**Kick-off: wind-up tin toy robot**

A gift brand that sells online wants a classic tin robot that winds with a key and walks by itself. It is bought for children and by adults for a shelf, so it must look right in close-up photos and still work after a courier has thrown the box about. Most returns in this trade are toys that arrive bent, rattling or unable to walk.

What we need:

- 16,000 a year.
- Standing with its arms down and its key in: at most 180 mm high, 100 mm wide and 50 mm deep. At most 130 g.
- It walks on two feet with visible steps, on a smooth table. One winding gives at least 250 mm and 25 seconds, and takes no more than eight turns of the key.
- The key stays in while the robot walks.
- Each arm can be posed separately by hand, from hanging to overhead, and stays where it is put.
- It stands on a 5 degree slope, wound or run down, with the arms in any pose.
- Painted metal body in strong colours, with a face in relief. Indoor use; it must not rust at its joints.
- EN 71-1, ages three and up: no sharp edge or point within reach, and the key must take the 0.34 N m torque test in both directions.
- In its carton it survives a drop of 1 m onto any face. It must work without tools or setting up by the customer.
- No batteries.

We are a metal toy and housewares maker. We have presses, plastic moulding, machining, wire and tube work, casting, painting and plating, and we know outside suppliers for rubber, wood, electronics, printing and standard hardware.

Please come back with a layout, the parts and how each is made, the assembly order, and an honest check against this list.

---

**1. What the brief comes down to**

Four loads matter.
- Walking: at about 110 g the toy weighs 1.1 N, and one leg may have to lift all of it.
- Winding: a child turns the key until it stops.
- Abuse: 0.34 N m on that key.
- Posing: an arm held level pulls with about 1.5 N mm (0.06 N at 25 mm).

I choose a body 160 mm high. The torso is 43 x 32 x 67 mm, and the legs stand 32.4 mm apart.

**2. Stepping without falling over**

Legs that swing from the hip must balance the toy on one foot. Each foot's inner edge stops 2.4 mm short of the middle, so the weight falls outside it; feet wide enough would overlap. Driven wheels in the soles are stable, but they roll and don't step.

So legs and feet are rigid, and a flat steel strip runs down inside each leg and ends in two pins. An eccentric of 2 mm throw carries its top, and a slot rides on a fixed rod 20 mm lower, 64.5 mm above the ground. The pins come out 1.5 mm, push backward and withdraw. The lever makes their swing 2 x 64.5 / 20 = 6.5 mm each way. The two eccentrics stand half a turn apart. I estimate 14 mm for each double step.

**3. The spring, sized by the lift**

Lifting takes 1.1 N x 2 mm x 48/9 = 12 N mm at the winding arbor; I allow 15 with friction.

The mainspring is hardened strip, 10 x 0.15 mm and about 590 mm long. Run down it has 14.5 turns. Tight on its 5.5 mm core it has (5.9 - 2.75) / 0.15 = 21, so the key turns 6.5 times. Plain bending gives 40 N mm; I design for 45, as the coils crowd. That is 6 x 45 / (10 x 0.15²) = 1200 MPa, and I allow 1300 at the worst place. Strip of 0.2 mm, wound as far, would reach 1600 MPa.

The last 2.3 turns are too weak to lift the toy. The other 4.2 give 4.2 x 48/9 = 22 double steps, or 0.31 m.

**4. Gears and a brake to spread the energy**

Two stages of module 0.4, 48:9 and 45:9, lead from the arbor to the cams and on to the escape shaft. Pinions of 9 teeth keep the train inside the torso; a profile shift of 0.3 reduces their undercut.

A fan would hardly brake: at 325 rpm a 10 mm blade moves at 0.34 m/s. A ten-tooth star wheel rocks a pallet with an 8 mm bob instead. I expect it to hold the cams to 65 rpm when fully wound, and fewer as the spring runs down, so that the walk lasts about 35 s.

**5. A motor that can be tried before the body is closed**

All shafts run between two zinc-plated steel plates, 0.6 mm thick and 16 mm apart. Three bridges folded from the right plate set that distance, and their tangs close over the left one. Loose pillars would add three pieces and six riveted ends.

Shafts run oiled in pierced holes with 0.1 mm of play. The arbor's and camshaft's holes are shaved to 0.06, because they set the first gear mesh. The eccentrics are acetal, which runs well against the steel strips.

**6. Where the key's torque goes**

The tight spring is the stop. At 0.34 N m it pulls 340 / 5.9 = 58 N on its riveted eye and on the anchor post. The 2.5 mm post sees 150 N mm / 1.53 mm³ = 98 MPa, and even soft C10C yields only at about 180. Beside the rivet the strip bears 58 / (8.4 x 0.15) = 46 MPa, far below the 1200 it works at.

A spring-steel click lets the arbor wind without turning the train. The key is one steel blank with its stem rolled to a square socket. It wedges on the arbor's tapered corners, so it stays in on the walk and pulls out by hand.

**7. A shell without screws**

Sheet of 0.25 mm holds less than one turn of an M2 thread, and welding would burn the paint. Folded tabs hold the shell together. The steel must be tinned under the paint, so that a fold that crazes the paint doesn't rust; the model lists only the paint so far.

A torso drawn in one piece would be twice as deep as its short side and need several draws. I fold it from a chest with both side walls, a back and a floor. Shallow shapes are drawn: cap, neck, ears, feet, soles, arm trays and the face, whose features are struck in a second blow.

**8. Arms that stay up**

One steel rod crosses the torso. A short square in the left wall stops it from turning, so one arm doesn't move the other. Each arm is pressed on against a coil spring, shortened from 7.3 to 5.0 mm, which gives about 9 N. Friction on the outer side of a brass eyelet, and on the inner side where the washer slips on the rod's narrow shoulder, holds 9 x 0.15 x (1.2 + 1.8) = 4 N mm, 2.7 times what a level arm needs. The rod's shoulders stand 0.15 mm proud of the walls, so the springs don't press on the tin.

**Making, at 16,000 a year**

- Shell, plates, gear wheels, pallet, washers, strips, key, hands: stamped from DC01 steel (the main wheel from the stronger HC420LA), in progressive dies, blanked and folded, or drawn.
- Arbor, camshaft, spindles, post, guide rod, shoulder rod, rod caps: cold headed from C10C wire, with steps that open dies can reduce. The camshaft's pinion is then hobbed.
- Escape pinion: turned and hobbed brass. Star wheel: stamped brass. Eyelets: headed brass.
- Mainspring: coiled strip. Click: blanked from spring steel. Shoulder springs: stainless wire.
- Eccentrics: moulded.
- Bought: one 1.5 mm rivet for the mainspring's eye.
- There are no cables or hoses.

**Assembly**

1. Rivet the spring's eye; put main wheel, click and spring on the arbor. Press the other wheels on their shafts.
2. Stand the shafts, post and guide rod in the right plate, add the left plate and fold the tangs.
3. Add eccentrics, strips and retainers. Oil the motor and run it bare.
4. Close the legs and tab them to the floor. Build the head on the cap, and tab the cap to the open chest.
5. Tab the motor to the back, slide the chest on and fold its tabs.
6. Lower the torso, strips first, onto the floor. Fold its tabs, then add feet and soles from below.
7. Press the shoulder rod home, add washers and springs, and press on the closed arms. Fit the key and try the walk.

The motor can be put right until step 5. After that the toy is replaced, not repaired, since tabs don't bear refolding.

**Check against the brief**

The model that follows can't be released until the camshaft's pinion, the click, the arbor and the key's socket are worked out for the key's torque, and the stop and the tipping angle with a pin out are settled; it has no change for any of these yet.

| Target | Verdict |
|---|---|
| 180 x 100 x 50 mm | Met: 160 high, 87 wide, 43 deep with the key's wings level |
| 130 g | To be weighed: about 110 g by my tally of the pieces, without the paint |
| 250 mm, 25 s | To be tested: estimated 310 mm and 35 s |
| Eight turns | Met: 6.5 |
| Key stays in | To be tested |
| Arms posed, and stay | Met by calculation: 4 N mm against 1.5. With the key in, the left arm goes up by the back only, as the stem blocks its way in front |
| 5 degree slope | To be tested: estimated to tip at 10.6 with both arms forward and the pins drawn in; if it stops with a pin out, it stands less firmly, and that angle must be worked out before release. **Missed when wound**: it walks off, as the model has no stop. It needs one, unless the buyer agrees that walking without a fall is enough |
| Rust at the joints | To be tested on folded tabs, once the tinning is specified. The rod caps, bare steel in the shoulder joints, must be plated |
| Edges and points | To be tested; hands, key and strips are tumbled |
| 0.34 N m on the key | To be tested in winding: the spring's eye and post hold by calculation, but the arbor's square sees 340 / (0.208 x 2.4³) = 118 MPa in shear, too much for soft C10C, so its strength after heading must be specified. The key's rolled socket and the arbor's hooks are not worked out, and must be. **Missed the wrong way**: the key then drives the train, while a wound spring helps the key, for 0.34 + 0.045 = 0.385 N m. In DC01 the main wheel's teeth would bend at about 0.25 N m, so it is blanked from HC420LA, which has about twice the yield strength, for 0.25 x 2 = 0.5 N m, though this wears the die faster. The camshaft's pinion and the click must still be worked out for the 0.385 |
| 1 m drop | To be tested |
| No tools | Met: the key pushes on |
| No batteries | Met: the mainspring is the only supply |
| Visible steps | To be tested: estimated 14 mm for each double step |
| Painted metal, face in relief | Met: painted steel, with brows, eyes, nose and mouth struck in the face |
| 16,000 a year | To be tested in a pilot run: about 64 toys a working day, with many tabs to fold |

Other trade-offs: the first mesh has a contact ratio of only about 1.3, the price of nine-tooth pinions. The run-down spring nearly fills its room and leans on the camshaft for part of its run; the drag must be measured on the bare motor. The loose key can be lost, so I must ask the buyer whether to pack a spare.

design.py (build123d, millimetres) builds the pieces and their assembly, and ends with product, the parts list, where each made piece names the folder of its shop programs. Its other words: bodies: what moves as one, the first standing still; joins: how the copies of a body hold; joints: a tree, each at 0 in the pose drawn; holds_by: the pair that keeps a setting, or hand, or load; loops: pins that close a linkage; couples: gears, screws, belts and cables; followers: pushed along until they touch; springs: their two ends; order: each copy with the way it comes from, and how far; show: about six seconds of the product at work; comes_out: pulls right out; along: threaded on before the wire is fixed; pushed: stays until it is moved on; bends: pressed aside as the other moves; yearly: how many are made in a year; spec: the ratings, loads, sizes and flows of such a product; drives: what moves each axis; tools: tool points with their payload; balances: it walks, flies, swims or balances. Part 1 of 2:

FILE: design.py
"""Wind-up tin robot: a pin walker with a spring motor. It faces -y; its left side, with the key, is +x."""
from math import acos, atan2, cos, degrees, pi, radians, sin, sqrt, tan

from build123d import *


# Sheet and tabs
TIN = 0.25
CORNER_R = 0.5  # inside radius at the corners of the folded shells
FOLD_R = 0.15  # inside radius of tabs and laps
LAP_GAP = 0.1  # between a lap and the wall that it covers
TAB_W, TAB_L, TAB_TIP_R = 2.5, 2.0, 0.8
TAB_PLAY = 0.15  # all round a tab in its slot
SLOT_ENDS = 1.0  # a slot with round ends is this much longer than its tab

# Feet
FOOT_H, FOOT_L, FOOT_W, TOE_W, FOOT_CORNER_R = 7.5, 41, 28, 12.6, 3
FOOT_RIM_Z, FOOT_STEP_Z, FOOT_STEP_H, FOOT_STEP_SLOPE, FOOT_DRAFT = 1.1, 2.8, 1.0, 40, 6
FOOT_TOP_R, FOOT_STEP_R, FOOT_COVE_R = 1.0, 1.2, 0.6
FOOT_TAB_AT = 0.3  # along each slanted side, from the widest corner
SOLE_FLANGE, SOLE_TOE_FLANGE, SOLE_SLOPE, SOLE_R = 3.0, 1.0, 45, 0.9

# Legs
LEG_X, LEG_W, LEG_D = 16.2, 8, 19
LEG_TAB_W, LEG_TAB_Z = 4, (7.5, 36)  # above the foot
LEG_END_TAB_Y = 5
LEG_LAP_W, LEG_NOTCH_W = 3, 1.2

# Torso
TORSO_W, TORSO_D, TORSO_Z, TORSO_H = 43, 32, 54, 67
TORSO_TOP = TORSO_Z + TORSO_H
LEG_H = TORSO_Z - TIN - FOOT_H
LEDGE_W, LEDGE_L, LEDGE_R = 3, 40, 0.35
BACK_TAB_W, BACK_TAB_Z, BACK_LAP_W = 4, (7, 56), 3
FLOOR_TAB_Y = 13
LIP_W, LIP_H = 26.5, 3
KEY_HOLE_D = 6
CAP_D, CAP_H, CAP_RIM_H, CAP_TOP_W, CAP_TOP_D = 30.8, 4, 1.4, 26, 21
CAP_EDGE_R = 1.4
CAP_TAB_X, CAP_TAB_W = 7, 3.6
DOVETAIL_W, DOVETAIL_H, DOVETAIL_PLAY, DOVETAIL_MOUTH = 2.6, 1.3, 0.05, 6  # the cap's rear tabs, flared at 45 degrees

# Head
NECK_D, NECK_H, NECK_EDGE_R = 19.3, 2.5, 1.0
NECK_WINDOW_W, NECK_WINDOW_D, NECK_TAB_W, NECK_TAB_L = 9, 5, 3, 2
HEAD_W, HEAD_H, HEAD_D = 26.6, 32.8, 24
HEAD_RIM, HEAD_EDGE_R, RIM_GAP = 2.0, 0.9, 0.1
HEAD_CORNER_R = CORNER_R + 2 * TIN + RIM_GAP
BAND_W, BAND_H = HEAD_W - 2 * (TIN + RIM_GAP), HEAD_H - 2 * (TIN + RIM_GAP)
BAND_D = HEAD_D - 2 * HEAD_EDGE_R
HEAD_Z = TORSO_TOP + CAP_H + NECK_H + BAND_H / 2  # middle of the head
CROWN_TAB_X, CROWN_TAB_W, CROWN_TAB_L, CROWN_SLOT_H = 6, 3.8, 2.6, 0.9
CHIN_TAB_W, CHIN_TAB_L, CHIN_SLOT_H = 3.4, 1.3, 2.0
NAPE_SLOT_H = 0.9
SEAM_TAB_W, SEAM_TAB_L = 4, 3.8
# Relief of the face: x and height from the middle of the face, width, height, how far it stands out
BROW = (6.8, 10.7, 9.4, 2.8, 0.7)
EYE = (6.5, 4.9, 8.0, 5.0, 0.55)
MOUTH = (0, -10.9, 11.8, 5.2, 0.7)
RELIEF_SLOPE, RELIEF_R = 40, 0.75
NOSE_LOW, NOSE_HIGH = (-6.6, 6.2, 1.6), (1.0, 2.0, 0.5)  # height on the face, width, how far it stands out
CUP_TAB_IN = TIN / 2 + 0.04  # a flat tab on a round rim
EAR_D, EAR_H, EAR_EDGE_R, EAR_Z, EAR_TAB_W = 11.8, 3.2, 1.2, 4.5, 2

# Shoulders and arms; an arm's sizes are measured from the shoulder rod
SHOULDER_Z, ROD_D = 114, 2
WASHER_D, WASHER_T, ROD_PLAY = 4.4, 0.4, 0.15
WASHER_X = TORSO_W / 2 + ROD_PLAY
ROD_BODY_D, ROD_AF, ROD_SQUARE_L = 2.6, 2.2, 1.0  # inside the torso
ROD_SQUARE_PLAY = 0.05  # paint and nickel take it up, so that posed arms don't rock with the rod
COIL_D, COIL_WIRE, COIL_TURNS, COIL_FITTED, COIL_FREE = 3.6, 0.5, 4.5, 5.0, 7.3
EYELET_D, EYELET_FLANGE_D, EYELET_FLANGE_T, EYELET_RIM_D, EYELET_RIM_T = 3.5, 4.6, 0.6, 4.3, 0.5
ROD_CAP_D, ROD_CAP_NOSE_D, ROD_CAP_FROM, ROD_CAP_TO, ROD_GRIP = 3, 2.6, -0.5, 9.1, 3.5  # from the arm's seat
EYELET_BORE = ROD_CAP_NOSE_D + 0.2  # half of the play goes as the rod's knurl swells the cap's nose
SEAT_D, SEAT_H, SEAT_SLOPE = 5.6, 0.5, 45
EYELET_X = WASHER_X + WASHER_T + COIL_FITTED
SEAT_X = EYELET_X + EYELET_FLANGE_T
ROD_HALF = SEAT_X + ROD_GRIP
ARM_LEAN, LEFT_ARM_SWING, RIGHT_ARM_SWING = 4, 5, -1
WRIST = -47.5
ARM_OUTLINE = [(1.6, 7.8), (7, 3.4), (6, -21.5), (4.3, -25.5), (3.9, WRIST)]  # half depth, height
ARM_CROWN = [(9.2, 10), (9.3, -12), (8.7, -22), (6.9, -25.5), (6.8, -50)]  # thickness, height
ARM_CORNER_R, ARM_ELBOW_R, ARM_EDGE_R, ARM_TOP_DRAFT = 1.8, 3, 1.1, 8
ARM_RIM, ARM_PLATE_R, ARM_SHELL_FROM = 2.8, 0.85, 0.65
ARM_TAB_W, ARM_TAB_L, ARM_TAB_Z = 2.8, 1.6, (-5, -38)
HAND_T, HAND_SPLAY, HAND_D, HAND_REACH, HAND_NECK_W = 1.2, 14, 10.5, 9, 3
CLAW_D, CLAW_GAP, CLAW_TIP_R = 5.4, 4, 0.7
PALM = [(2.7, -5.3), (2.2, -1.0), (HAND_NECK_W / 2, -0.7)]  # half width, height from the wrist
TANG_W, TANG_L, TANG_R, TANG_FOLD, TANG_FOOT = 6.6, 7.7, 1.2, 99, 3.9  # fills the forearm
TANG_ROOT, WRIST_NOTCH_H = [(HAND_NECK_W / 2, 0.4), (2.6, 0.4), (TANG_W / 2, 2)], 0.5

# Key
KEY_Y, KEY_Z = -5.5, 74.5
KEY_T, STEM_FROM, STEM_SEAM = 1.0, 13, 0.06
SOCKET_AF, SOCKET_R = 2.5, 0.6  # inside the stem
# Where the stem opens into the wing: x, slope of the ridge, turn at its foot, length of the skirt beyond, share of that which is closed
KEY_NECK = [(27.5, 45, 45, 1, 1), (29, 45, 45, 0.85, 0.75), (30.5, 44, 42, 0.5, 0.3), (32, 37, 22, 0.2, 0), (33.2, 25, -5, 0.12, 0), (34.3, 11, -11, 0.5, 0), (35.4, 0, 0, 1.3, 0)]
LOBE_X, LOBE_Z, LOBE_R, WING_VALLEY_X, WING_VALLEY_R = 43.2, 11, 5.5, 46, 0.8

# Motor frame; places are (y, z)
PLATE_T, PLATE_X, PLATE_TOP, PLATE_CORNER_R = 0.6, 8, 99, 0.8
PLATE_FOLD_R, PLATE_TAB_L = 0.3, 3
LUG_Y, LUG_Z, LUG_H, LUG_FROM = TORSO_D / 2 - TIN, 88, 8, 78  # bears on the back
PLATE_CROWN = [(5, PLATE_TOP), (-1, PLATE_TOP), (-3, 92)]  # round the pallet's pivot
PLATE_TAB_Y, PLATE_TAB_W = 8, 4
PLATE_SLOT = (PLATE_TAB_W + SLOT_ENDS, PLATE_T + 2 * TIN)
BRIDGE_Y, BRIDGE_TAB_W, TANG_PLAY, TANG_EAR = 13, 4, 0.05, 1  # an ear of the left plate stands this far round each tang
BRIDGES = [(-1, 64.5, 5.5), (-1, 86.5, 9.4), (1, 63, 5.5)]  # side, z, width
PLATE_HALF = BRIDGE_Y - CORNER_R - PLATE_T
PLATE_WINDOW_Y, PLATE_WINDOW_D, PLATE_WINDOW_R = 6.5, 7, 1.5  # the right plate has none, as it takes the push on the key
PLATE_WINDOWS = [(-1, 62, 11), (1, 63, 13), (-1, 85, 10), (1, 83, 11)]  # side, z, height
PLATE_ARCH = [(-4.5, TORSO_Z), (0, 58.5), (4.5, TORSO_Z)]  # between the tabs
END_PLAY, PIVOT_PLAY, SHAVED_PLAY = 0.2, 0.1, 0.06  # the holes that set the first mesh are shaved
SHOULDER_X = PLATE_X - END_PLAY
POST_D, TENON_D = 2.5, 2.1  # anchor post and guide rod
PRESS = 0.05  # on a knurl or a flat; knurls stand 0.05 proud and are drawn smooth

# Gear train
MODULE, PRESSURE_ANGLE, SHIFT, BACKLASH = 0.4, 20, 0.3, 0.05
MAIN_TEETH, CAM_TEETH, PINION_TEETH = 48, 45, 9
MAIN_WHEEL_T, CAM_WHEEL_T, PINION_L, PINION_D = 1.0, 0.8, 3, 4.6
SPINDLE_D, SPINDLE_SEAT_D, PIVOT_D, PIVOT_L, LEAD_IN = 2, 1.6, 1.2, 1.3, 0.2
CAMSHAFT_D, BEARING_D, CAM_END_D, CAM_FLAT = 2.8, 2.5, 2.1, 0.65  # the flat lies this far from the axis
FIRST_CENTRES = MODULE * (MAIN_TEETH + PINION_TEETH) / 2
SECOND_CENTRES = MODULE * (CAM_TEETH + PINION_TEETH) / 2
CAM_BEARING = degrees(acos(-KEY_Y / FIRST_CENTRES))  # the camshaft stands over the legs
ESCAPE_BEARING, PALLET_BEARING, PALLET_CENTRES = 40, 140, 7.5
MAIN_WHEEL_X, CAM_PINION_X = 3.2, 2.7
CAM_WHEEL_X = CAM_PINION_X + PINION_L
SPINDLE_SEAT_X = CAM_WHEEL_X + (CAM_WHEEL_T - PINION_L) / 2
HUB_X = SHOULDER_X + PIVOT_L
CAM_WHEEL_HOLES, CAM_WHEEL_HOLE_D, CAM_WHEEL_HOLE_R = 4, 4.8, 5

# Arbor, click and mainspring
KEY_BEARING_D, ARBOR_CORE_D, ARBOR_BODY_D = 3.2, 5.5, 3.6
CORE_FLAT, CORE_CORNER_R, HOOK_D, HOOK_H = 2.2, 1.0, 1.0, 0.5  # the flat lies this far from the axis
COLLAR_D, COLLAR_T, WHEEL_BORE, CLICK_AF = 6.4, 0.7, 5, 4.2
STAKE_D, STAKE_T = 5.2, 0.4
SQUARE_AF, SQUARE_D, SQUARE_TAPER, SQUARE_TO = 2.4, 2.9, (11.8, 15.8), 20.5  # the key wedges on the corners, which swell along the taper
POINT_D, POINT_L = 1.2, 1.4
WHEEL_PLAY = 0.15
CLICK_X = MAIN_WHEEL_X + MAIN_WHEEL_T + WHEEL_PLAY
CLICK_T, CLICK_HUB_D, CLICK_R, FINGERS, FINGER_W, FINGER_L = 0.25, 7.6, 6.2, 3, 1.8, 4.4
FINGER_TIP, FINGER_DIP, FINGER_BEND_R, CLICK_ARM_W = 1.6, 20, 1.0, 2
WINDOWS, WINDOW_L, WINDOW_W, WINDOW_END = 6, 2.4, 2.8, 1.8  # the end that a finger drives lies this far past the radius
SPRING_W, SPRING_T, SPRING_X, SPRING_TONGUE = 10, 0.15, -7.7, 1.6
NOTCH_W, NOTCH_L, HOOK_IN = 1.2, 2, 1  # the tongue's T-end; a hook stands this far inside each edge
SPRING_FIRST_R, SPRING_PITCH, SPRING_HALF_TURNS = 3.1, 0.5, 29  # run down
EYE_LEAD, EYE_SPREAD, EYE_BEND_R, EYE_LAP, EYE_GAP = 5.5, 25, 1.5, 4.5, 0.02
RIVET_D, RIVET_HOLE_D, RIVET_HEAD_D, RIVET_HEAD_H, RIVET_BACK = 1.5, 1.6, 2.6, 0.9, 1.5

# Governor
STAR_T, STAR_TEETH, STAR_TIP_R, STAR_ROOT_R, STAR_ROUND = 1.0, 10, 5.9, 3.9, 0.3
PALLET_T, PALLET_SPAN, PALLET_TIP_R, PALLET_ROUND = 1.5, 2.5, 5.0, 0.25  # the span counts teeth
PALLET_BACK = [(3.9, -1.7), (0, -1.5)], [(5.6, -3.3), (5.6, 0), (1.5, 2.5)]  # inside and outside of a horn
BOB_D, BOB_AT = 8, 10

# Walking gear
THROW, ECCENTRIC_D, ECCENTRIC_PLAY = 2, 8, 0.3
ECCENTRIC_FLANGE_D, ECCENTRIC_FLANGE_T, HUB_D, HUB_DRAFT = 10, 1.0, 4.4, 1
RETAINER_D, RETAINER_T = 9, 0.5
STRIP_T, STRIP_W, STRIP_EYE_D, STRIP_OFFSET, STRIP_PLAY, STRIP_CORNER_R = 0.8, 3, 11.6, 0.8, 0.2, 0.5
GUIDE_Z, GUIDE_HALF, GUIDE_PLAY, GUIDE_SPARE = 64.5, 19, 0.2, 0.8
GUIDE_PAD_W, GUIDE_PAD_L, PAD_TAPER = 5.6, 10, 2
PIN_Y, PIN_W, PIN_L, PIN_OUT, FORK_H = 1.7, 1.7, 2.4, 1.5, 2.1
FOOT_WINDOW, FORK_SLOT = (18.4, 1.3), (22, 2.6)  # the foot guides the strip; the slots in floor and sole only clear it
DISC_FROM, DISC_TO = LEG_X - STRIP_T / 2 - STRIP_PLAY, LEG_X + STRIP_T / 2 + STRIP_PLAY
FLANGE_FROM, SHAFT_HALF = DISC_FROM - ECCENTRIC_FLANGE_T, DISC_TO + 2 * RETAINER_T


def polar(centre, radius, angle):
    return centre[0] + radius * cos(radians(angle)), centre[1] + radius * sin(radians(angle))


def meshed(bearing, wheel_teeth):
    """The turn at which a pinion, lying at that bearing from its unturned wheel, is in mesh."""
    return bearing + 180 + 180 / PINION_TEETH + bearing * wheel_teeth / PINION_TEETH


KEY_TURN = meshed(CAM_BEARING, MAIN_TEETH) * PINION_TEETH / MAIN_TEETH % (-360 / MAIN_TEETH)  # from upright, with the cams level
ARBOR_TURN = KEY_TURN + 135  # the key's wing lies on a diagonal of the square
ARBOR_AT = (KEY_Y, KEY_Z)
CAM_AT = polar(ARBOR_AT, FIRST_CENTRES, CAM_BEARING)
ESCAPE_AT = polar(CAM_AT, SECOND_CENTRES, ESCAPE_BEARING)
PALLET_AT = polar(ESCAPE_AT, PALLET_CENTRES, PALLET_BEARING)
GUIDE_DROP = CAM_AT[1] - GUIDE_Z
STRIP_L = CAM_AT[1] - THROW + PIN_OUT  # from the eye to the tips of the pins
STRIP_TILT = degrees(atan2(THROW, GUIDE_DROP))
FORK_W = 2 * PIN_Y + PIN_W
SIDES = (-1, 1)
X, Y, Z = Vector(1, 0, 0), Vector(0, 1, 0), Vector(0, 0, 1)


def side_view(start, way, toward, steps, thick=TIN):
    """The edge of a bent strip whose middle leaves start along way. A step is a length or a bend (angle, inside radius); a positive angle turns toward."""
    at, ahead = Vector(0, 0), Vector(1, 0)
    with BuildSketch(Plane(start, x_dir=way, z_dir=way.cross(toward))) as view:
        with BuildLine():
            Line(at - Y * thick / 2, at + Y * thick / 2)
            for step in steps:
                half = Z.cross(ahead) * thick / 2
                if isinstance(step, tuple):
                    angle, radius = step
                    pivot = at + Z.cross(ahead) * (radius + thick / 2) * (1 if angle > 0 else -1)
                    for edge in (at - half, at + half):
                        ThreePointArc(*(pivot + (edge - pivot).rotate(Axis.Z, angle * k / 2) for k in range(3)))
                    at, ahead = pivot + (at - pivot).rotate(Axis.Z, angle), ahead.rotate(Axis.Z, angle)
                else:
                    for edge in (at - half, at + half):
                        Line(edge, edge + ahead * step)
                    at += ahead * step
            Line(at - Z.cross(ahead) * thick / 2, at + Z.cross(ahead) * thick / 2)
        make_face()
    return view.sketch


def flat_length(steps, thick=TIN):
    return sum(radians(abs(s[0])) * (s[1] + thick / 2) if isinstance(s, tuple) else s for s in steps)


def tab(root, way, toward, width, steps, folded=True, thick=TIN, tip_r=TAB_TIP_R):
    """A tab or flange with rounded corners; until it is folded it stands straight."""
    if not folded:
        steps = [flat_length(steps, thick)]
    with BuildPart() as part:
        extrude(side_view(Vector(root), way, toward, steps, thick), amount=width / 2, both=True)
        across = part.edges().filter_by(lambda e: abs(e.length - thick) < 1e-6 and e.geom_type == GeomType.LINE)
        fillet(across.sort_by_distance(root)[-2:], tip_r)
    return part.part


def clinch(root, way, toward, folded, width=TAB_W, through=TIN, length=TAB_L, thick=TIN, radius=FOLD_R):
    """A tab that passes a sheet and is folded flat on its far face, which lies `through` beyond the root."""
    return tab(root, way, toward, width, [through - radius, (90, radius), length], folded, thick)


def slot_for(width, thick=TIN):
    return width + 2 * TAB_PLAY, thick + 2 * TAB_PLAY


def laps_between(tabs, width, low, high):
    """(middle, length) of the laps that fill an edge between its tabs."""
    ends = [low, *(z + s * (width / 2 + 2 * TAB_PLAY) for z in tabs for s in SIDES), high]
    return [((a + b) / 2, b - a) for a, b in zip(ends[::2], ends[1::2])]


def level(part, z):
    """The edges that lie at height z."""
    return part.edges().filter_by(lambda e: abs(e.bounding_box().min.Z - z) + abs(e.bounding_box().max.Z - z) < 1e-4)


def pressing(form, *sizes):
    """The skin of a form, one sheet thick."""
    with BuildPart() as shell:
        add(form(*sizes))
        add(form(*sizes, inset=TIN), mode=Mode.SUBTRACT)
    return shell.part


def mirrored(half):
    """An outline that is symmetric about its y axis, from its right half."""
    return [*half, *((-x, y) for x, y in reversed(half) if x)]


# ---------------------------------------------------------------- feet and legs


def foot_plan(z, inset=0, radius=FOOT_CORNER_R, length=FOOT_L):
    toe = (FOOT_W - (FOOT_W - TOE_W) * length / FOOT_L) / 2
    with BuildSketch(Plane.XY.offset(z)) as plan:
        Polygon(*mirrored([(toe, -length / 2), (FOOT_W / 2, 0), (toe, length / 2)]), align=None)
        fillet(plan.vertices(), radius)
        if inset:
            offset(amount=-inset)
    return plan.sketch


def foot_tabs():
    """Place in the middle of the rim, and inward direction, of the four tabs that hold the sole."""
    for sx in SIDES:
        for sy in SIDES:
            wide, toe = Vector(sx * FOOT_W / 2, 0), Vector(sx * TOE_W / 2, sy * FOOT_L / 2)
            inward = Z.cross(toe - wide).normalized() * sx * sy
            yield wide + (toe - wide) * FOOT_TAB_AT + inward * TIN / 2, inward


def foot_tier(low, high, inset, slope):
    with BuildPart() as tier:
        extrude(foot_plan(low, inset), amount=high - low, dir=Z)
        if slope:
            draft(tier.faces().filter_by(Axis.Z, reverse=True), Plane.XY.offset(low), slope)
    return tier.part


def foot_form(inset=0, skirt=0):
    """Skirt, shoulder and upper wall of a foot; inset gives its inside."""
    drop = lambda a, b: inset * sin(radians(a + b) / 2) / cos(radians(a - b) / 2)
    step, cove = FOOT_STEP_Z - drop(0, FOOT_STEP_SLOPE), FOOT_STEP_Z + FOOT_STEP_H - drop(FOOT_STEP_SLOPE, FOOT_DRAFT)
    with BuildPart() as form:
        add(foot_tier(FOOT_RIM_Z - skirt - inset, step, inset, 0))
        add(foot_tier(step, cove, inset, FOOT_STEP_SLOPE))
        add(foot_tier(cove, FOOT_H - inset, inset + (cove - step) * tan(radians(FOOT_STEP_SLOPE)), FOOT_DRAFT))
        fillet(level(form, FOOT_H - inset), FOOT_TOP_R - inset)
        fillet(level(form, step), FOOT_STEP_R - inset)
        fillet(level(form, cove), FOOT_COVE_R + inset)
    return form.part


def foot_slots():
    """Slots for the leg's tabs, and the window that the strip's fork passes."""
    with BuildSketch() as slots:
        with GridLocations(LEG_W - TIN, 2 * LEG_END_TAB_Y, 2, 2):
            SlotOverall(TAB_W + SLOT_ENDS, slot_for(TAB_W)[1], rotation=90)
        RectangleRounded(*reversed(FOOT_WINDOW), CORNER_R)
    return slots.sketch


def make_foot(folded=True):
    with BuildPart() as foot:
        add(pressing(foot_form))
        extrude(foot_slots(), amount=FOOT_H + 1, mode=Mode.SUBTRACT)
        for at, inward in foot_tabs():
            add(clinch(at + Z * FOOT_RIM_Z, -Z, inward, folded))
    return foot.part


def sole_form(inset=0):
    """The dish that the toy stands on, with its flange; inset gives its upper face."""
    rise, length = FOOT_RIM_Z - TIN, FOOT_L + 2 * (SOLE_FLANGE - SOLE_TOE_FLANGE)
    with BuildPart() as form:
        extrude(foot_plan(rise + inset, SOLE_FLANGE + inset * tan(radians(45 - SOLE_SLOPE / 2)), FOOT_CORNER_R + SOLE_FLANGE, length), amount=rise, dir=-Z, taper=SOLE_SLOPE)
        with Locations((0, 0, rise + inset)):
            Box(2 * FOOT_W, 2 * FOOT_L, FOOT_H, align=(Align.CENTER, Align.CENTER, Align.MIN))
        fillet(level(form, inset), SOLE_R - inset)
        fillet(level(form, rise + inset).filter_by(lambda e: e.length < FOOT_L), SOLE_R - TIN + inset)
    return form.part


def sole_slots():
    with BuildSketch() as slots:
        SlotOverall(*FORK_SLOT, rotation=90)
    return slots.sketch


def sole_dish():
    with BuildPart() as dish:
        add(pressing(sole_form))
        extrude(foot_plan(0), amount=FOOT_RIM_Z + 1, dir=Z, mode=Mode.INTERSECT)
        with BuildSketch():
            for at, inward in foot_tabs():
                with Locations(at):
                    Rectangle(*reversed(slot_for(TAB_W)), rotation=degrees(atan2(inward.Y, inward.X)))
        extrude(amount=FOOT_H, mode=Mode.SUBTRACT)
    return dish.part


def make_sole():
    with BuildPart() as sole:
        add(sole_dish())
        extrude(sole_slots(), amount=1, both=True, mode=Mode.SUBTRACT)
    return sole.part


def make_leg(folded=True):
    """The outer channel; +x is outward."""
    edge, wall = -LEG_W / 2 + TIN, LEG_D / 2 - TIN / 2
    side, web = LEG_W - 2 * TIN - CORNER_R, LEG_D - 2 * (TIN + CORNER_R)
    with BuildPart() as leg:
        extrude(side_view(Vector(edge, -wall), X, Y, [side, (90, CORNER_R), web, (90, CORNER_R), side]), amount=LEG_H, dir=Z)
        notch_z = LEG_TAB_Z[1] + LEG_TAB_W / 2
        with Locations((edge, 0, notch_z)):
            Box(2 * LEG_NOTCH_W, 2 * LEG_D, LEG_H, align=(Align.CENTER, Align.CENTER, Align.MIN), mode=Mode.SUBTRACT)
        for s in SIDES:
            for z in LEG_TAB_Z:
                add(clinch((edge, s * wall, z), -X, -s * Y, folded, LEG_TAB_W))
            add(clinch((LEG_W / 2 - TIN / 2, s * LEG_END_TAB_Y, 0), -Z, X, folded))
            add(clinch((LEG_W / 2 - TIN / 2, s * LEG_END_TAB_Y, LEG_H), Z, -X, folded))
    return leg.part


def make_leg_cover(folded=True):
    """The inner wall of a leg, whose flanges lap the channel."""
    x, half = -LEG_W / 2 + TIN / 2, LEG_D / 2 - TIN - TAB_PLAY
    reach = LEG_D / 2 + LAP_GAP - FOLD_R - half
    with BuildPart() as cover:
        with Locations((x, 0, LEG_H / 2)):
            Box(TIN, 2 * half, LEG_H)
        for s in SIDES:
            for z, length in laps_between(LEG_TAB_Z, LEG_TAB_W, 0, LEG_H)[:2]:
                add(tab((x, s * half, z), s * Y, X, length, [reach, (90, FOLD_R), LEG_LAP_W - TIN - FOLD_R]))
            add(clinch((x, s * LEG_END_TAB_Y, 0), -Z, -X, folded))
            add(clinch((x, s * LEG_END_TAB_Y, LEG_H), Z, -X, folded))
    return cover.part


# ---------------------------------------------------------------- torso


def make_floor():
    half = TORSO_D / 2 - TIN
    with BuildPart() as floor:
        with BuildSketch():
            RectangleRounded(TORSO_W, 2 * half, CORNER_R)
            with GridLocations(TORSO_W - TIN, 2 * FLOOR_TAB_Y, 2, 2):
                Rectangle(*reversed(slot_for(TAB_W)), mode=Mode.SUBTRACT)
            for s in SIDES:
                with Locations((s * LEG_X, 0)):
                    SlotOverall(*FORK_SLOT, rotation=90, mode=Mode.SUBTRACT)
                    with GridLocations(LEG_W - TIN, 2 * LEG_END_TAB_Y, 2, 2):
                        SlotOverall(TAB_W + SLOT_ENDS, slot_for(TAB_W)[1], rotation=90, mode=Mode.SUBTRACT)
            with GridLocations(2 * PLATE_X + PLATE_T, 2 * PLATE_TAB_Y, 2, 2):
                SlotOverall(*PLATE_SLOT, rotation=90, mode=Mode.SUBTRACT)
        extrude(amount=-TIN)
        for s in SIDES:
            add(tab((0, s * half, -TIN / 2), s * Y, Z, LIP_W, [TIN + LAP_GAP - FOLD_R, (90, FOLD_R), LIP_H - FOLD_R]))
    return floor.part


LEDGE_FROM, LEDGE_SLOT_Y = TORSO_H - TIN - LEDGE_R - TIN, CAP_D / 2 - TIN - TAB_PLAY


def ledge(side, slot_w):
    """The inturned top edge of chest or back, slotted through its bend for the cap's tabs."""
    with BuildPart() as part:
        add(tab((0, side * (TORSO_D - TIN) / 2, LEDGE_FROM), Z, -side * Y, LEDGE_L, [TIN, (90, LEDGE_R), LEDGE_W - TIN - LEDGE_R]))
        with Locations([(s * CAP_TAB_X, side * TORSO_D / 2, TORSO_H) for s in SIDES]):
            Box(slot_w, 2 * (TORSO_D / 2 - LEDGE_SLOT_Y), 2 * (TORSO_H - LEDGE_FROM), mode=Mode.SUBTRACT)
    return part.part


def make_chest(folded=True):
    """Chest and both side walls."""
    wall, rear = (TORSO_W - TIN) / 2, TORSO_D / 2 - TIN
    side, front = TORSO_D - 2 * TIN - CORNER_R, TORSO_W - 2 * (TIN + CORNER_R)
    with BuildPart() as chest:
        extrude(side_view(Vector(-wall, rear), -Y, X, [side, (90, CORNER_R), front, (90, CORNER_R), side]), amount=TORSO_H, dir=Z)
        with Locations((0, -TORSO_D / 2, TORSO_H)):
            Box(2 * TORSO_W, 4 * (TIN + CORNER_R), 2 * (TORSO_H - LEDGE_FROM), mode=Mode.SUBTRACT)
        add(ledge(-1, slot_for(CAP_TAB_W)[0]))
        with BuildSketch(Plane.YZ):
            with Locations((0, SHOULDER_Z - TORSO_Z)):
                Circle((ROD_BODY_D + ROD_PLAY) / 2)
        extrude(amount=-TORSO_W, mode=Mode.SUBTRACT)
        with BuildSketch(Plane.YZ):
            with Locations((0, SHOULDER_Z - TORSO_Z)):
                RectangleRounded(ROD_AF + ROD_SQUARE_PLAY, ROD_AF + ROD_SQUARE_PLAY, ROD_PLAY)
            with Locations((KEY_Y, KEY_Z - TORSO_Z)):
                Circle(KEY_HOLE_D / 2)
        extrude(amount=TORSO_W, mode=Mode.SUBTRACT)
        for s in SIDES:
            for z in BACK_TAB_Z:
                add(clinch((s * wall, rear, z), Y, -s * X, folded, BACK_TAB_W, length=BACK_LAP_W))
            for y in (-FLOOR_TAB_Y, FLOOR_TAB_Y):
                add(clinch((s * wall, y, 0), -Z, -s * X, folded))
    return chest.part


def make_back():
    """The slots in its ledge open forward, and draw the cap's dovetails down as the torso is closed."""
    throat = DOVETAIL_W + 2 * (TIN + DOVETAIL_PLAY)
    y, half = (TORSO_D - TIN) / 2, TORSO_W / 2 - TIN - TAB_PLAY
    reach = TORSO_W / 2 + LAP_GAP - FOLD_R - half
    with BuildPart() as back:
        with Locations((0, y, LEDGE_FROM / 2)):
            Box(2 * half, TIN, LEDGE_FROM)
        add(ledge(1, throat))
        with BuildSketch(Plane.XY.offset(TORSO_H)):
            with Locations([(s * CAP_TAB_X, 0) for s in SIDES]):
                Polygon(*mirrored([(DOVETAIL_MOUTH / 2, TORSO_D / 2 - LEDGE_W), (throat / 2, LEDGE_SLOT_Y)]), align=None)
        extrude(amount=TIN, both=True, mode=Mode.SUBTRACT)
        with BuildSketch(Plane.XZ):
            with Locations([(s * (PLATE_X + PLATE_T / 2), LUG_Z - TORSO_Z) for s in SIDES]):
                SlotOverall(*PLATE_SLOT, rotation=90)
        extrude(amount=-TORSO_D, mode=Mode.SUBTRACT)
        for s in SIDES:
            for z, length in laps_between(BACK_TAB_Z, BACK_TAB_W, 0, LEDGE_FROM):
                add(tab((s * half, y, z), s * X, -Y, length, [reach, (90, FOLD_R), BACK_LAP_W - TIN - FOLD_R]))
    return back.part


def cap_form(inset=0, skirt=0):
    """A hipped roof on a low rim, grown from a sharp core so that all its edges are round; inset gives its inside."""
    with BuildPart() as form:
        for plane, base, top, mode in ((Plane.XZ, TORSO_W, CAP_TOP_W, Mode.ADD), (Plane.YZ, CAP_D, CAP_TOP_D, Mode.INTERSECT)):
            with BuildSketch(plane):
                Polygon(*mirrored([(base / 2, -skirt - 3 * CAP_EDGE_R), (base / 2, CAP_RIM_H), (top / 2, CAP_H)]), align=None)
                offset(amount=-CAP_EDGE_R, kind=Kind.INTERSECTION)
            extrude(amount=TORSO_W, both=True, mode=mode)
        offset(amount=CAP_EDGE_R - inset, kind=Kind.ARC)
        split(bisect_by=Plane.XY.offset(-skirt - inset))
    return form.part


NECK_TONGUE = [2 * TIN, (180, TIN / 2), NECK_TAB_L]


def cap_window():
    """The opening under the neck, less the two tongues that are curled through the neck's bottom."""
    with BuildSketch() as window:
        RectangleRounded(NECK_WINDOW_W + 2 * TIN, NECK_WINDOW_D, CORNER_R)
        with GridLocations(NECK_WINDOW_W + 2 * TIN, 0, 2, 1):
            RectangleRounded(2 * flat_length(NECK_TONGUE), NECK_TAB_W, TAB_TIP_R, mode=Mode.SUBTRACT)
    return window.sketch


def make_cap(folded=True):
    with BuildPart() as cap:
        add(pressing(cap_form))
        with BuildSketch():
            RectangleRounded(NECK_WINDOW_W + 2 * TIN, NECK_WINDOW_D, CORNER_R)
        extrude(amount=CAP_H + 1, mode=Mode.SUBTRACT)
        for s in SIDES:
            add(tab((s * (NECK_WINDOW_W / 2 + TIN), 0, CAP_H - TIN / 2), -s * X, Z, NECK_TAB_W, NECK_TONGUE, folded))
            add(clinch((s * CAP_TAB_X, (TIN - CAP_D) / 2, 0), -Z, Y, folded, CAP_TAB_W, length=ARM_TAB_L))
        with BuildSketch(Plane.XZ.offset(-CAP_D / 2)) as dovetails:
            with GridLocations(2 * CAP_TAB_X, 0, 2, 1):
                Trapezoid(DOVETAIL_W + 2 * DOVETAIL_H, DOVETAIL_H, 45, align=(Align.CENTER, Align.MAX))
            fillet(dovetails.vertices().group_by(Axis.Y)[0], TIN)
        extrude(amount=TIN)
    return cap.part


# ---------------------------------------------------------------- head


def cup_form(diameter, height, edge_r, inset=0):
    """A round cup with its bottom at z = 0 and its mouth up; inset gives its inside."""
    with BuildPart() as form:
        with BuildSketch(Plane.XY.offset(inset)):
            Circle(diameter / 2 - inset)
        extrude(amount=height)
        fillet(level(form, inset), edge_r - inset)
    return form.part


def neck_window():
    with BuildSketch() as window:
        RectangleRounded(NECK_WINDOW_W - 2 * TIN, NECK_TAB_W + 4 * TAB_PLAY, TIN)
    return window.sketch


def make_neck(folded=True):
    with BuildPart() as neck:
        add(pressing(cup_form, NECK_D, NECK_H, NECK_EDGE_R))
        extrude(neck_window(), amount=1, mode=Mode.SUBTRACT)
        for s in SIDES:
            add(clinch((s * (NECK_D / 2 - CUP_TAB_IN), 0, NECK_H), Z, -s * X, folded))
    return neck.part


def make_ear(folded=True):
    with BuildPart() as ear:
        add(pressing(cup_form, EAR_D, EAR_H, EAR_EDGE_R))
        for s in SIDES:
            add(clinch((s * (EAR_D / 2 - CUP_TAB_IN), 0, EAR_H), Z, -s * X, folded, EAR_TAB_W))
    return ear.part


def make_head_band(folded=True):
    """Underside, right side, top and left side of the head, folded from one strip."""
    z = (BAND_H - TIN) / 2
    wide, high = BAND_W - 2 * (TIN + CORNER_R), BAND_H - 2 * (TIN + CORNER_R)
    start, turn = BAND_W / 2 - TIN - TAB_PLAY, (90, CORNER_R)
    curl = [TIN, (180, (TIN + RIM_GAP) / 2)]  # out through a slot of the pan, and back over its rim
    with BuildPart() as band:
        steps = [start + wide / 2, turn, high, turn, wide, turn, high + CORNER_R - LAP_GAP]
        extrude(side_view(Vector(start, 0, -z), -X, Z, steps), amount=BAND_D / 2, both=True)
        add(clinch((start, 0, -z), X, Z, folded, SEAM_TAB_W, BAND_W / 2 + LAP_GAP - start, SEAM_TAB_L))
        for s in SIDES:
            add(tab((0, s * BAND_D / 2, -z), s * Y, -Z, CHIN_TAB_W, [*curl, CHIN_TAB_L], folded))
            for at in (-CROWN_TAB_X, CROWN_TAB_X):
                add(tab((at, s * BAND_D / 2, z), s * Y, Z, CROWN_TAB_W, [*curl, CROWN_TAB_L], folded))
        with BuildSketch(Plane.YZ):
            with Locations([(s * (EAR_D / 2 - CUP_TAB_IN), EAR_Z) for s in SIDES]):
                SlotOverall(EAR_TAB_W + SLOT_ENDS, slot_for(EAR_TAB_W)[1], rotation=90)
        extrude(amount=HEAD_W, both=True, mode=Mode.SUBTRACT)
        with BuildSketch():
            with GridLocations(NECK_D - 2 * CUP_TAB_IN, 0, 2, 1):
                SlotOverall(TAB_W + SLOT_ENDS, slot_for(TAB_W)[1], rotation=90)
        extrude(amount=-HEAD_H, mode=Mode.SUBTRACT)
    return band.part


def nose(inset):
    """A sunken cone that widens and rises toward the tip of the nose."""
    radii = [(width**2 / 4 + rise**2) / (2 * rise) for y, width, rise in (NOSE_LOW, NOSE_HIGH)]
    low, high = (Vector(0, y, rise - radius) for (y, width, rise), radius in zip((NOSE_LOW, NOSE_HIGH), radii))
    tip, root = NOSE_LOW[0] + inset / cos(radians(RELIEF_SLOPE)), NOSE_HIGH[0] - inset / cos(radians(RELIEF_SLOPE))
    run = tan(radians(RELIEF_SLOPE))
    with BuildPart() as ridge:
        with Locations(Plane(low - (high - low).normalized(), x_dir=X.cross(low - high), z_dir=high - low)):
            Cone(radii[0] - inset, radii[1] - inset, (high - low).length + 2, align=(Align.CENTER, Align.CENTER, Align.MIN))
        with BuildSketch(Plane.YZ):
            Polygon((tip - run / 2, -0.5), (root + run / 2, -0.5), (root - 2 * run, 2), (tip + 2 * run, 2), align=None)
        extrude(amount=HEAD_W, both=True, mode=Mode.INTERSECT)
    return ridge.part


def boss(width, height, rise, inset):
    less = 2 * inset * tan(radians(45 - RELIEF_SLOPE / 2))
    with BuildPart() as part:
        with BuildSketch(Plane.XY.offset(-inset)):
            Rectangle(width - less, height - less)
        extrude(amount=rise, taper=RELIEF_SLOPE)
        fillet(part.edges() - level(part, -inset), RELIEF_R - inset)
    return part.part


def head_form(relief, inset=0, skirt=0):
    """The pan that closes the head at front or back; +z is outward, +y up. inset gives its inside."""
    with BuildPart() as form:
        with BuildSketch(Plane.XY.offset(-inset)):
            RectangleRounded(HEAD_W - 2 * inset, HEAD_H - 2 * inset, HEAD_CORNER_R - inset)
        extrude(amount=-HEAD_RIM - skirt)
        fillet(level(form, -inset), HEAD_EDGE_R - inset)
        if relief:
            for x, y, width, height, rise in (BROW, EYE, MOUTH):
                with Locations([(s * x, y) for s in (SIDES if x else (1,))]):
                    add(boss(width, height, rise, inset))
            add(nose(inset))
    return form.part


def head_slots(chin_h):
    """Slots in a pan's edge for the band's tabs: two at the crown, one at the chin."""
    with BuildSketch() as slots:
        with Locations((0, -(BAND_H + RIM_GAP - chin_h) / 2)):
            Rectangle(slot_for(CHIN_TAB_W)[0] + TIN, chin_h)
        with Locations([(s * CROWN_TAB_X, (BAND_H + RIM_GAP - CROWN_SLOT_H) / 2) for s in SIDES]):
            Rectangle(slot_for(CROWN_TAB_W)[0], CROWN_SLOT_H)
    return slots.sketch


def head_pan(relief, chin_h):
    with BuildPart() as pan:
        add(pressing(head_form, relief))
        extrude(head_slots(chin_h), amount=HEAD_EDGE_R, both=True, mode=Mode.SUBTRACT)
    return pan.part


def make_face_plate():
    return head_pan(True, CHIN_SLOT_H)


def make_head_back():
    return head_pan(False, NAPE_SLOT_H)


# ---------------------------------------------------------------- arms: +z is outward, +y up


def at_elbow(point):
    return ARM_OUTLINE[3][1] - 1 < point.Y < ARM_OUTLINE[2][1] + 1


def arm_plan(z, inset=0):
    with BuildSketch(Plane.XY.offset(z)) as plan:
        Polygon(*mirrored(ARM_OUTLINE[::-1]), align=None)
        fillet(plan.vertices().filter_by(at_elbow, reverse=True), ARM_CORNER_R)
        fillet(plan.vertices().filter_by(at_elbow), ARM_ELBOW_R)
        if inset:
            offset(amount=-inset)
    return plan.sketch


def arm_tabs():
    """Place in the middle of the shell's wall, and inward direction, of an arm's four tabs."""
    for y, (upper, lower) in zip(ARM_TAB_Z, (ARM_OUTLINE[1:3], ARM_OUTLINE[3:5])):
        for s in SIDES:
            a, b = Vector(s * upper[0], upper[1]), Vector(s * lower[0], lower[1])
            inward = (b - a).normalized().cross(Z) * s
            yield a + (b - a) * ((y - a.Y) / (b.Y - a.Y)) + inward * (TIN + LAP_GAP + TIN / 2), inward


def arm_form(inset=0, skirt=0):
    """The outside of an arm's shell; inset gives its inside."""
    low = ARM_SHELL_FROM - skirt - 2 * inset
    with BuildPart() as walls:
        with BuildSketch(Plane.XY.offset(low)):
            Polygon(*mirrored(ARM_OUTLINE[::-1]), align=None)
            offset(amount=-TIN - LAP_GAP - inset, kind=Kind.INTERSECTION)
        extrude(amount=ARM_CROWN[1][0] + 1 - low)
        draft(walls.faces().filter_by(lambda f: f.normal_at().Y > 0.5 and f.center().Y > 0), Plane.XY.offset(ARM_SHELL_FROM), ARM_TOP_DRAFT)
        upright = lambda e: e.bounding_box().size.Z > 1
        fillet(walls.edges().filter_by(upright).filter_by(lambda e: not at_elbow(e.center())), ARM_CORNER_R - TIN - LAP_GAP - inset)
        for y, way in ((ARM_OUTLINE[2][1], -1), (ARM_OUTLINE[3][1], 1)):
            fillet(walls.edges().filter_by(upright).filter_by(lambda e: abs(e.center().Y - y) < 0.5), ARM_ELBOW_R + way * (TIN + LAP_GAP + inset))
    with BuildPart() as form:
        with BuildSketch(Plane.YZ) as side:
            Polygon((ARM_CROWN[-1][1], low - 1), (ARM_CROWN[0][1], low - 1), *((y, z) for z, y in ARM_CROWN), align=None)
            fillet(side.vertices().filter_by(lambda v: ARM_CROWN[-1][1] < v.X < ARM_CROWN[0][1]), ARM_ELBOW_R)
            if inset:
                offset(amount=-inset, kind=Kind.INTERSECTION)
        extrude(amount=2 * ARM_OUTLINE[1][0], both=True)
        add(walls.part, mode=Mode.INTERSECT)
        crown, sides = form.faces().filter_by(lambda f: f.normal_at().Z > 0.5), form.faces().filter_by(lambda f: abs(f.normal_at().Z) < 0.5)
        fillet([e for e in crown.edges() if e in sides.edges()], ARM_EDGE_R - inset)
    return form.part


HAND_Z = ARM_RIM - WRIST_NOTCH_H + HAND_T / 2  # middle of the hand where it leaves the wrist
HAND_NOTCH_W, HAND_NOTCH_H = HAND_NECK_W + 2 * LAP_GAP, HAND_Z + HAND_T / 2


def make_arm_shell(folded=True):
    with BuildPart() as shell:
        add(pressing(arm_form))
        with Locations((0, WRIST, 0)):
            Box(HAND_NOTCH_W, 2, 2 * HAND_NOTCH_H, mode=Mode.SUBTRACT)
        for at, inward in arm_tabs():
            add(clinch(at + Z * ARM_SHELL_FROM, -Z, inward, folded, ARM_TAB_W, ARM_SHELL_FROM, ARM_TAB_L))
    return shell.part


SEAT = Plane((0, 0, -SEAT_H), x_dir=X, z_dir=Z.rotate(Axis.X, -ARM_LEAN))  # square to the shoulder rod


def arm_plate_form(inset=0, skirt=0):
    """The outside of an arm's inner tray, with the seat that gives the arm its lean; inset gives its inside."""
    with BuildPart() as form:
        extrude(arm_plan(inset, inset), amount=ARM_RIM + skirt, dir=Z)
        fillet(level(form, inset), ARM_PLATE_R - inset)
        with BuildSketch(SEAT.offset(inset)):
            Circle(SEAT_D / 2 - inset * tan(radians(SEAT_SLOPE / 2)))
        extrude(amount=2 * SEAT_H, taper=-SEAT_SLOPE)
    return form.part


def arm_plate_slots():
    with BuildSketch() as slots:
        for at, inward in arm_tabs():
            with Locations(at - inward * TIN / 2):
                Rectangle(slot_for(ARM_TAB_W)[1] + 3 * TIN, slot_for(ARM_TAB_W)[0], rotation=degrees(atan2(inward.Y, inward.X)))
    return slots.sketch


def arm_tray():
    """The notch in its rim takes the hand's neck."""
    with BuildPart() as tray:
        add(pressing(arm_plate_form))
        with Locations((0, WRIST, ARM_RIM)):
            Box(HAND_NOTCH_W, 2, 2 * WRIST_NOTCH_H, mode=Mode.SUBTRACT)
    return tray.part


def make_arm_plate():
    with BuildPart() as plate:
        add(arm_tray())
        extrude(arm_plate_slots(), amount=ARM_PLATE_R, both=True, mode=Mode.SUBTRACT)
        with Locations(SEAT):
            Cylinder((EYELET_D + PIVOT_PLAY) / 2, 2, mode=Mode.SUBTRACT)
    return plate.part


def make_hand():
    """An open claw. The wrist's wall lies in its neck at y = 0; the bent tang stands between arm plate and shell."""
    with BuildPart() as hand:
        with BuildSketch() as claw:
            with Locations((0, -HAND_REACH)):
                Circle(HAND_D / 2)
                Circle(CLAW_D / 2, mode=Mode.SUBTRACT)
                Rectangle(CLAW_GAP, HAND_D, align=(Align.CENTER, Align.MAX), mode=Mode.SUBTRACT)
            Polygon(*mirrored([*PALM, *TANG_ROOT, (TANG_W / 2, TANG_L / 2)]), align=None)
            fillet(claw.vertices().filter_by(lambda v: v.Y < -HAND_REACH), CLAW_TIP_R)
        extrude(amount=HAND_T / 2, both=True)
        add(tab((0, TANG_L / 2, 0), Y, Z, TANG_W, [TANG_L / 2, (TANG_FOLD, TANG_R), TANG_FOOT], thick=HAND_T))
    return hand.part


def stepped(*steps):
    """A round piece along z from (diameter, from, to) steps; a pair of diameters is a cone."""
    with BuildPart() as part:
        with BuildSketch(Plane.XZ):
            Polygon(*half_section(*steps), align=None)
        revolve(axis=Axis.Z)
    return part.part


def half_section(*steps):
    points = [(0, steps[0][1])]
    for diameter, start, end in steps:
        first, last = diameter if isinstance(diameter, tuple) else (diameter, diameter)
        points += [p for p in ((first / 2, start), (last / 2, end)) if p != points[-1]]
    return [*points, (0, steps[-1][2])]


def both_ways(*sizes):
    """Steps of a shaft that is alike at both ends, from (diameter, how far it reaches) outward; each tip has a lead-in."""
    (middle, half), (last, end) = sizes[0], sizes[-1]
    outer = [(d, start, min(to, end - LEAD_IN)) for (_, start), (d, to) in zip(sizes, sizes[1:])]
    tip = last - 2 * LEAD_IN
    return [((tip, last), -end, LEAD_IN - end), *((d, -to, -start) for d, start, to in reversed(outer)), (middle, -half, half), *outer, ((last, tip), end - LEAD_IN, end)]


def flats(shape, start, end):
    """What is taken off a round piece to leave that section."""
    with BuildPart() as waste:
        with BuildSketch(Plane.XY.offset(start)):
            Circle(COLLAR_D)
            add(shape, mode=Mode.SUBTRACT)
        extrude(amount=end - start)
    return waste.part


def square(across_flats):
    with BuildSketch() as plan:
        Rectangle(across_flats, across_flats)
    return plan.sketch


ROD_STEPS = both_ways((ROD_BODY_D, WASHER_X), (ROD_D, ROD_HALF))


def make_shoulder_rod():
    """Its shoulders back the washers, so that the springs don't press on the tin; the square in the left wall keeps it from turning."""
    with BuildPart() as rod:
        add(stepped(*ROD_STEPS))
        add(flats(square(ROD_AF), WASHER_X - ROD_SQUARE_L, WASHER_X), mode=Mode.SUBTRACT)
    return rod.part


def rod_cap_steps():
    flange = TIN + EYELET_RIM_T
    top, tip = flange + EYELET_FLANGE_T, ROD_CAP_TO - 2 * LEAD_IN
    return [(ROD_CAP_NOSE_D, ROD_CAP_FROM, flange), (EYELET_RIM_D, flange, top), (ROD_CAP_D, top, tip), ((ROD_CAP_D, ROD_CAP_D - 4 * LEAD_IN), tip, ROD_CAP_TO)]


def make_rod_cap():
    """Shut in the arm, which turns on its nose. Its tail reaches the shell, so that the closed arm is pressed on until the rod bottoms."""
    with BuildPart() as cap:
        add(stepped(*rod_cap_steps()))
        add(stepped((ROD_D - PRESS, ROD_CAP_FROM, ROD_GRIP)), mode=Mode.SUBTRACT)
    return cap.part


def ring(outside, inside, length):
    with BuildPart() as part:
        with BuildSketch():
            Circle(outside / 2)
            Circle(inside / 2, mode=Mode.SUBTRACT)
        extrude(amount=length)
    return part.part


def make_shoulder_washer():
    return ring(WASHER_D, ROD_D + 2 * PIVOT_PLAY, WASHER_T)


def make_shoulder_spring():
    return ring(COIL_D, COIL_D - 2 * COIL_WIRE, COIL_FITTED)

def make_eyelet(folded=True):
    tail = EYELET_RIM_T * (1 if folded else (EYELET_RIM_D**2 - EYELET_BORE**2) / (EYELET_D**2 - EYELET_BORE**2))
    with BuildPart() as eyelet:
        for diameter, start, length in ((EYELET_FLANGE_D, -EYELET_FLANGE_T, EYELET_FLANGE_T), (EYELET_D, 0, TIN), (EYELET_RIM_D if folded else EYELET_D, TIN, tail)):
            with BuildSketch(Plane.XY.offset(start)):
                Circle(diameter / 2)
                Circle(EYELET_BORE / 2, mode=Mode.SUBTRACT)
            extrude(amount=length)
    return eyelet.part


# ---------------------------------------------------------------- key: x runs along the stem, the seam lies toward +z


def key_section(x, slope, turn, skirt, closed):
    """The edges of the sheet across the stem: (outside, inside), each from rim to rim. Closed, it is a square tube on its diagonal."""
    side, corner = SOCKET_AF - 2 * SOCKET_R, radians(45) * (SOCKET_R + KEY_T / 2)
    runs = [(corner, slope), (side, 0), (corner, turn), (corner * skirt, 45 * closed), (side * skirt, 0), ((corner - STEM_SEAM / 2) * skirt, 43 * closed)]
    at, ahead, spots = Vector(x, 0, 0), Y, [(Vector(x, 0, 0), Y)]
    for length, angle in runs:
        for _ in range(2):
            chord = length / 2 * (sin(radians(angle / 4)) / radians(angle / 4) if angle else 1)
            at, ahead = at + ahead.rotate(Axis.X, angle / 4) * chord, ahead.rotate(Axis.X, angle / 2)
            spots.append((at, ahead))
    widest, faces = Z * spots[6][0].Z, []
    for s in SIDES:
        half = [at - widest + X.cross(ahead) * s * KEY_T / 2 for at, ahead in spots]
        points = [*(Vector(p.X, -p.Y, p.Z) for p in half[:0:-1]), *half]
        spans = zip(points[::2], points[1::2], points[2::2], [*reversed(runs), *runs])
        faces.append([Edge.make_three_point_arc(a, b, c) if angle else Edge.make_line(a, c) for a, b, c, (_, angle) in spans])
    return faces


def key_rows(folded):
    return [(*row[:-1], row[-1] * folded) for row in KEY_NECK]


def key_wing():
    outside, _ = key_section(*KEY_NECK[-1])
    root = Vector(KEY_NECK[-1][0], (outside[-1] @ 1).Y)
    reach = Vector(LOBE_X, LOBE_Z) - root
    touch = root + reach.rotate(Axis.Z, 90 - degrees(acos(LOBE_R / reach.length))).normalized() * sqrt(reach.length**2 - LOBE_R**2)
    valley = (WING_VALLEY_X, LOBE_Z - sqrt(LOBE_R**2 - (WING_VALLEY_X - LOBE_X) ** 2))
    with BuildSketch() as outline:
        with BuildLine():
            Polyline((root.X, 0), root, touch)
            ThreePointArc(touch, (LOBE_X, LOBE_Z + LOBE_R), valley)
            Polyline(valley, (WING_VALLEY_X, 0), (root.X, 0))
        make_face()
        mirror(about=Plane.XZ)
        fillet(outline.vertices().filter_by(lambda v: abs(v.X - WING_VALLEY_X) < 1e-3 and abs(v.Y) > 1), WING_VALLEY_R)
    return outline.sketch


def make_key(folded=True):
    """One blank: the wing stays flat, and the stem is pressed to a trough and rolled shut."""
    rims = lambda outside, inside: (Edge.make_line(inside[end] @ -end, outside[end] @ -end) for end in (0, -1))
    sections = [Wire([*outside, *inside, *rims(outside, inside)]) for outside, inside in (key_section(*row) for row in key_rows(folded))]
    with BuildPart() as key:
        extrude(Face(sections[0]), amount=KEY_NECK[0][0] - STEM_FROM, dir=-X)
        add(Solid.make_loft(sections))
        extrude(key_wing(), amount=KEY_T / 2, both=True)
    return key.part


# ---------------------------------------------------------------- motor


def spring_coils():
    """Radius of the run-down spring at each half turn; the first lies on the core."""
    return [(ARBOR_CORE_D + SPRING_T) / 2] * 2 + [SPRING_FIRST_R + k * SPRING_PITCH / 2 for k in range(SPRING_HALF_TURNS - 1)]


EYE_R, EYE_OFFSET = (POST_D + PIVOT_PLAY + SPRING_T) / 2, (SPRING_T + EYE_GAP) / 2
EYE_FLANK = ((EYE_R + EYE_BEND_R) * cos(radians(EYE_SPREAD)) - EYE_BEND_R - EYE_OFFSET) / sin(radians(EYE_SPREAD))
EYE_L = (EYE_R + EYE_BEND_R) * sin(radians(EYE_SPREAD)) + EYE_FLANK * cos(radians(EYE_SPREAD))
LAP = Rot(0, 0, 180 * SPRING_HALF_TURNS) * Pos(spring_coils()[-1] + EYE_OFFSET, EYE_LEAD)  # between the two layers, where the eye opens
RIVET_SEAT = LAP * Pos(0, -RIVET_BACK, SPRING_W / 2) * Rot(0, 90, 0)
ANCHOR_AT = tuple((Pos(ARBOR_AT) * Rot(0, 0, ARBOR_TURN) * LAP * Pos(0, EYE_L)).position)[:2]


def shaved_holes(arbor_bearing_d, stock=0):
    return [(ARBOR_AT, arbor_bearing_d - stock), (CAM_AT, BEARING_D - stock)]


def plate_face(side, shaved, ears=()):
    """What both motor plates share: outline, lug for the back and bearing holes."""
    with BuildSketch(Plane.YZ.offset(side * PLATE_X)) as face:
        lug = [(PLATE_HALF, LUG_FROM), (LUG_Y, LUG_Z - LUG_H / 2), (LUG_Y, LUG_Z + LUG_H / 2)]
        Polygon((PLATE_HALF, TORSO_Z), *lug, *PLATE_CROWN, (-PLATE_HALF, PLATE_CROWN[-1][1]), (-PLATE_HALF, TORSO_Z), *PLATE_ARCH, align=None)
        for s, z, _ in ears:
            with Locations((s * PLATE_HALF, z)):
                Rectangle(2 * (BRIDGE_Y + PLATE_T + TANG_EAR - PLATE_HALF), BRIDGE_TAB_W + 2 * TANG_EAR)
        fillet(face.vertices(), PLATE_CORNER_R)
        holes = [*((at, PIVOT_D + PIVOT_PLAY) for at in (ESCAPE_AT, PALLET_AT)), *((at, TENON_D + PIVOT_PLAY) for at in (ANCHOR_AT, (0, GUIDE_Z)))]
        for at, diameter in shaved + holes:
            with Locations(at):
                Circle(diameter / 2, mode=Mode.SUBTRACT)
    return face.sketch


def plate_tabs(side, folded):
    """Two tabs are folded under the floor, and one behind the back."""
    x = side * (PLATE_X + PLATE_T / 2)
    roots = [*(((x, s * PLATE_TAB_Y, TORSO_Z), -Z) for s in SIDES), ((x, LUG_Y, LUG_Z), Y)]
    return [tab(root, way, -side * X, PLATE_TAB_W, [(90, TIN), PLATE_TAB_L], folded, PLATE_T) for root, way in roots]


def make_motor_frame(folded=True, stock=0):
    """The right plate, with three bridges whose tangs are folded over the left plate."""
    with BuildPart() as frame:
        extrude(plate_face(-1, shaved_holes(BEARING_D, stock)), amount=PLATE_T, dir=-X)
        for s, z, width in BRIDGES:
            steps = [PLATE_T, (90, CORNER_R), 2 * PLATE_X - CORNER_R]
            extrude(side_view(Vector(-PLATE_X - PLATE_T / 2, s * PLATE_HALF, z), s * Y, X, steps, PLATE_T), amount=width / 2, both=True)
            add(clinch((PLATE_X, s * (BRIDGE_Y + PLATE_T / 2), z), X, -s * Y, folded, BRIDGE_TAB_W, through=PLATE_T, thick=PLATE_T, radius=PLATE_FOLD_R))
        add(plate_tabs(-1, folded))
    return frame.part


def make_motor_plate(folded=True, stock=0):
    with BuildPart() as plate:
        extrude(plate_face(1, shaved_holes(KEY_BEARING_D, stock), BRIDGES), amount=PLATE_T, dir=X)
        with BuildSketch(Plane.YZ):
            width = PLATE_T + PLATE_FOLD_R + TANG_PLAY
            with Locations([(s * (BRIDGE_Y - PLATE_FOLD_R + width / 2), z) for s, z, _ in BRIDGES]):
                Rectangle(width, BRIDGE_TAB_W + 2 * TANG_PLAY)
            for s, z, height in PLATE_WINDOWS:
                with Locations((s * PLATE_WINDOW_Y, z)):
                    RectangleRounded(PLATE_WINDOW_D, height, PLATE_WINDOW_R)
        extrude(amount=TORSO_W, mode=Mode.SUBTRACT)
        add(plate_tabs(1, folded))
    return plate.part


def gear_face(teeth, shift, tip_d=None):
    """Involute teeth, the first on +x; each flank is an arc through three points of the involute."""
    pitch_r, alpha = MODULE * teeth / 2, radians(PRESSURE_ANGLE)
    base_r, root_r = pitch_r * cos(alpha), pitch_r + MODULE * (shift - 1.25)
    tip_r = tip_d / 2 if tip_d else pitch_r + MODULE * (1 + shift)
    thick = MODULE * (pi / 2 + 2 * shift * tan(alpha)) - BACKLASH
    involute = lambda a: tan(a) - a
    half = lambda r: degrees(thick / (2 * pitch_r) + involute(alpha) - involute(acos(min(base_r / r, 1))))
    low = max(base_r, root_r)
    with BuildSketch() as face:
        with BuildLine():
            for k in range(teeth):
                point = lambda r, s, k=k: polar((0, 0), r, 360 * k / teeth + s * half(r))
                for s in SIDES:
                    ThreePointArc(*(point(r, s) for r in (low, (low + tip_r) / 2, tip_r)))
                    if low > root_r:
                        Line(point(root_r, s), point(low, s))
                Line(point(tip_r, -1), point(tip_r, 1))
                Line(point(root_r, 1), point(root_r, -1, k + 1))
        make_face()
    return face.sketch


FINGER_REACH = FINGER_L + (FINGER_BEND_R + CLICK_T) * sin(radians(FINGER_DIP)) + FINGER_TIP * cos(radians(FINGER_DIP))


def make_main_wheel(stock=0):
    with BuildPart() as wheel:
        with BuildSketch():
            add(gear_face(MAIN_TEETH, -SHIFT))
            Circle((WHEEL_BORE - stock) / 2, mode=Mode.SUBTRACT)
            with PolarLocations(CLICK_R, WINDOWS):
                with Locations((0, WINDOW_END - WINDOW_L / 2)):
                    RectangleRounded(WINDOW_W, WINDOW_L, MAIN_WHEEL_T / 2, mode=Mode.SUBTRACT)
        extrude(amount=MAIN_WHEEL_T)
    return wheel.part
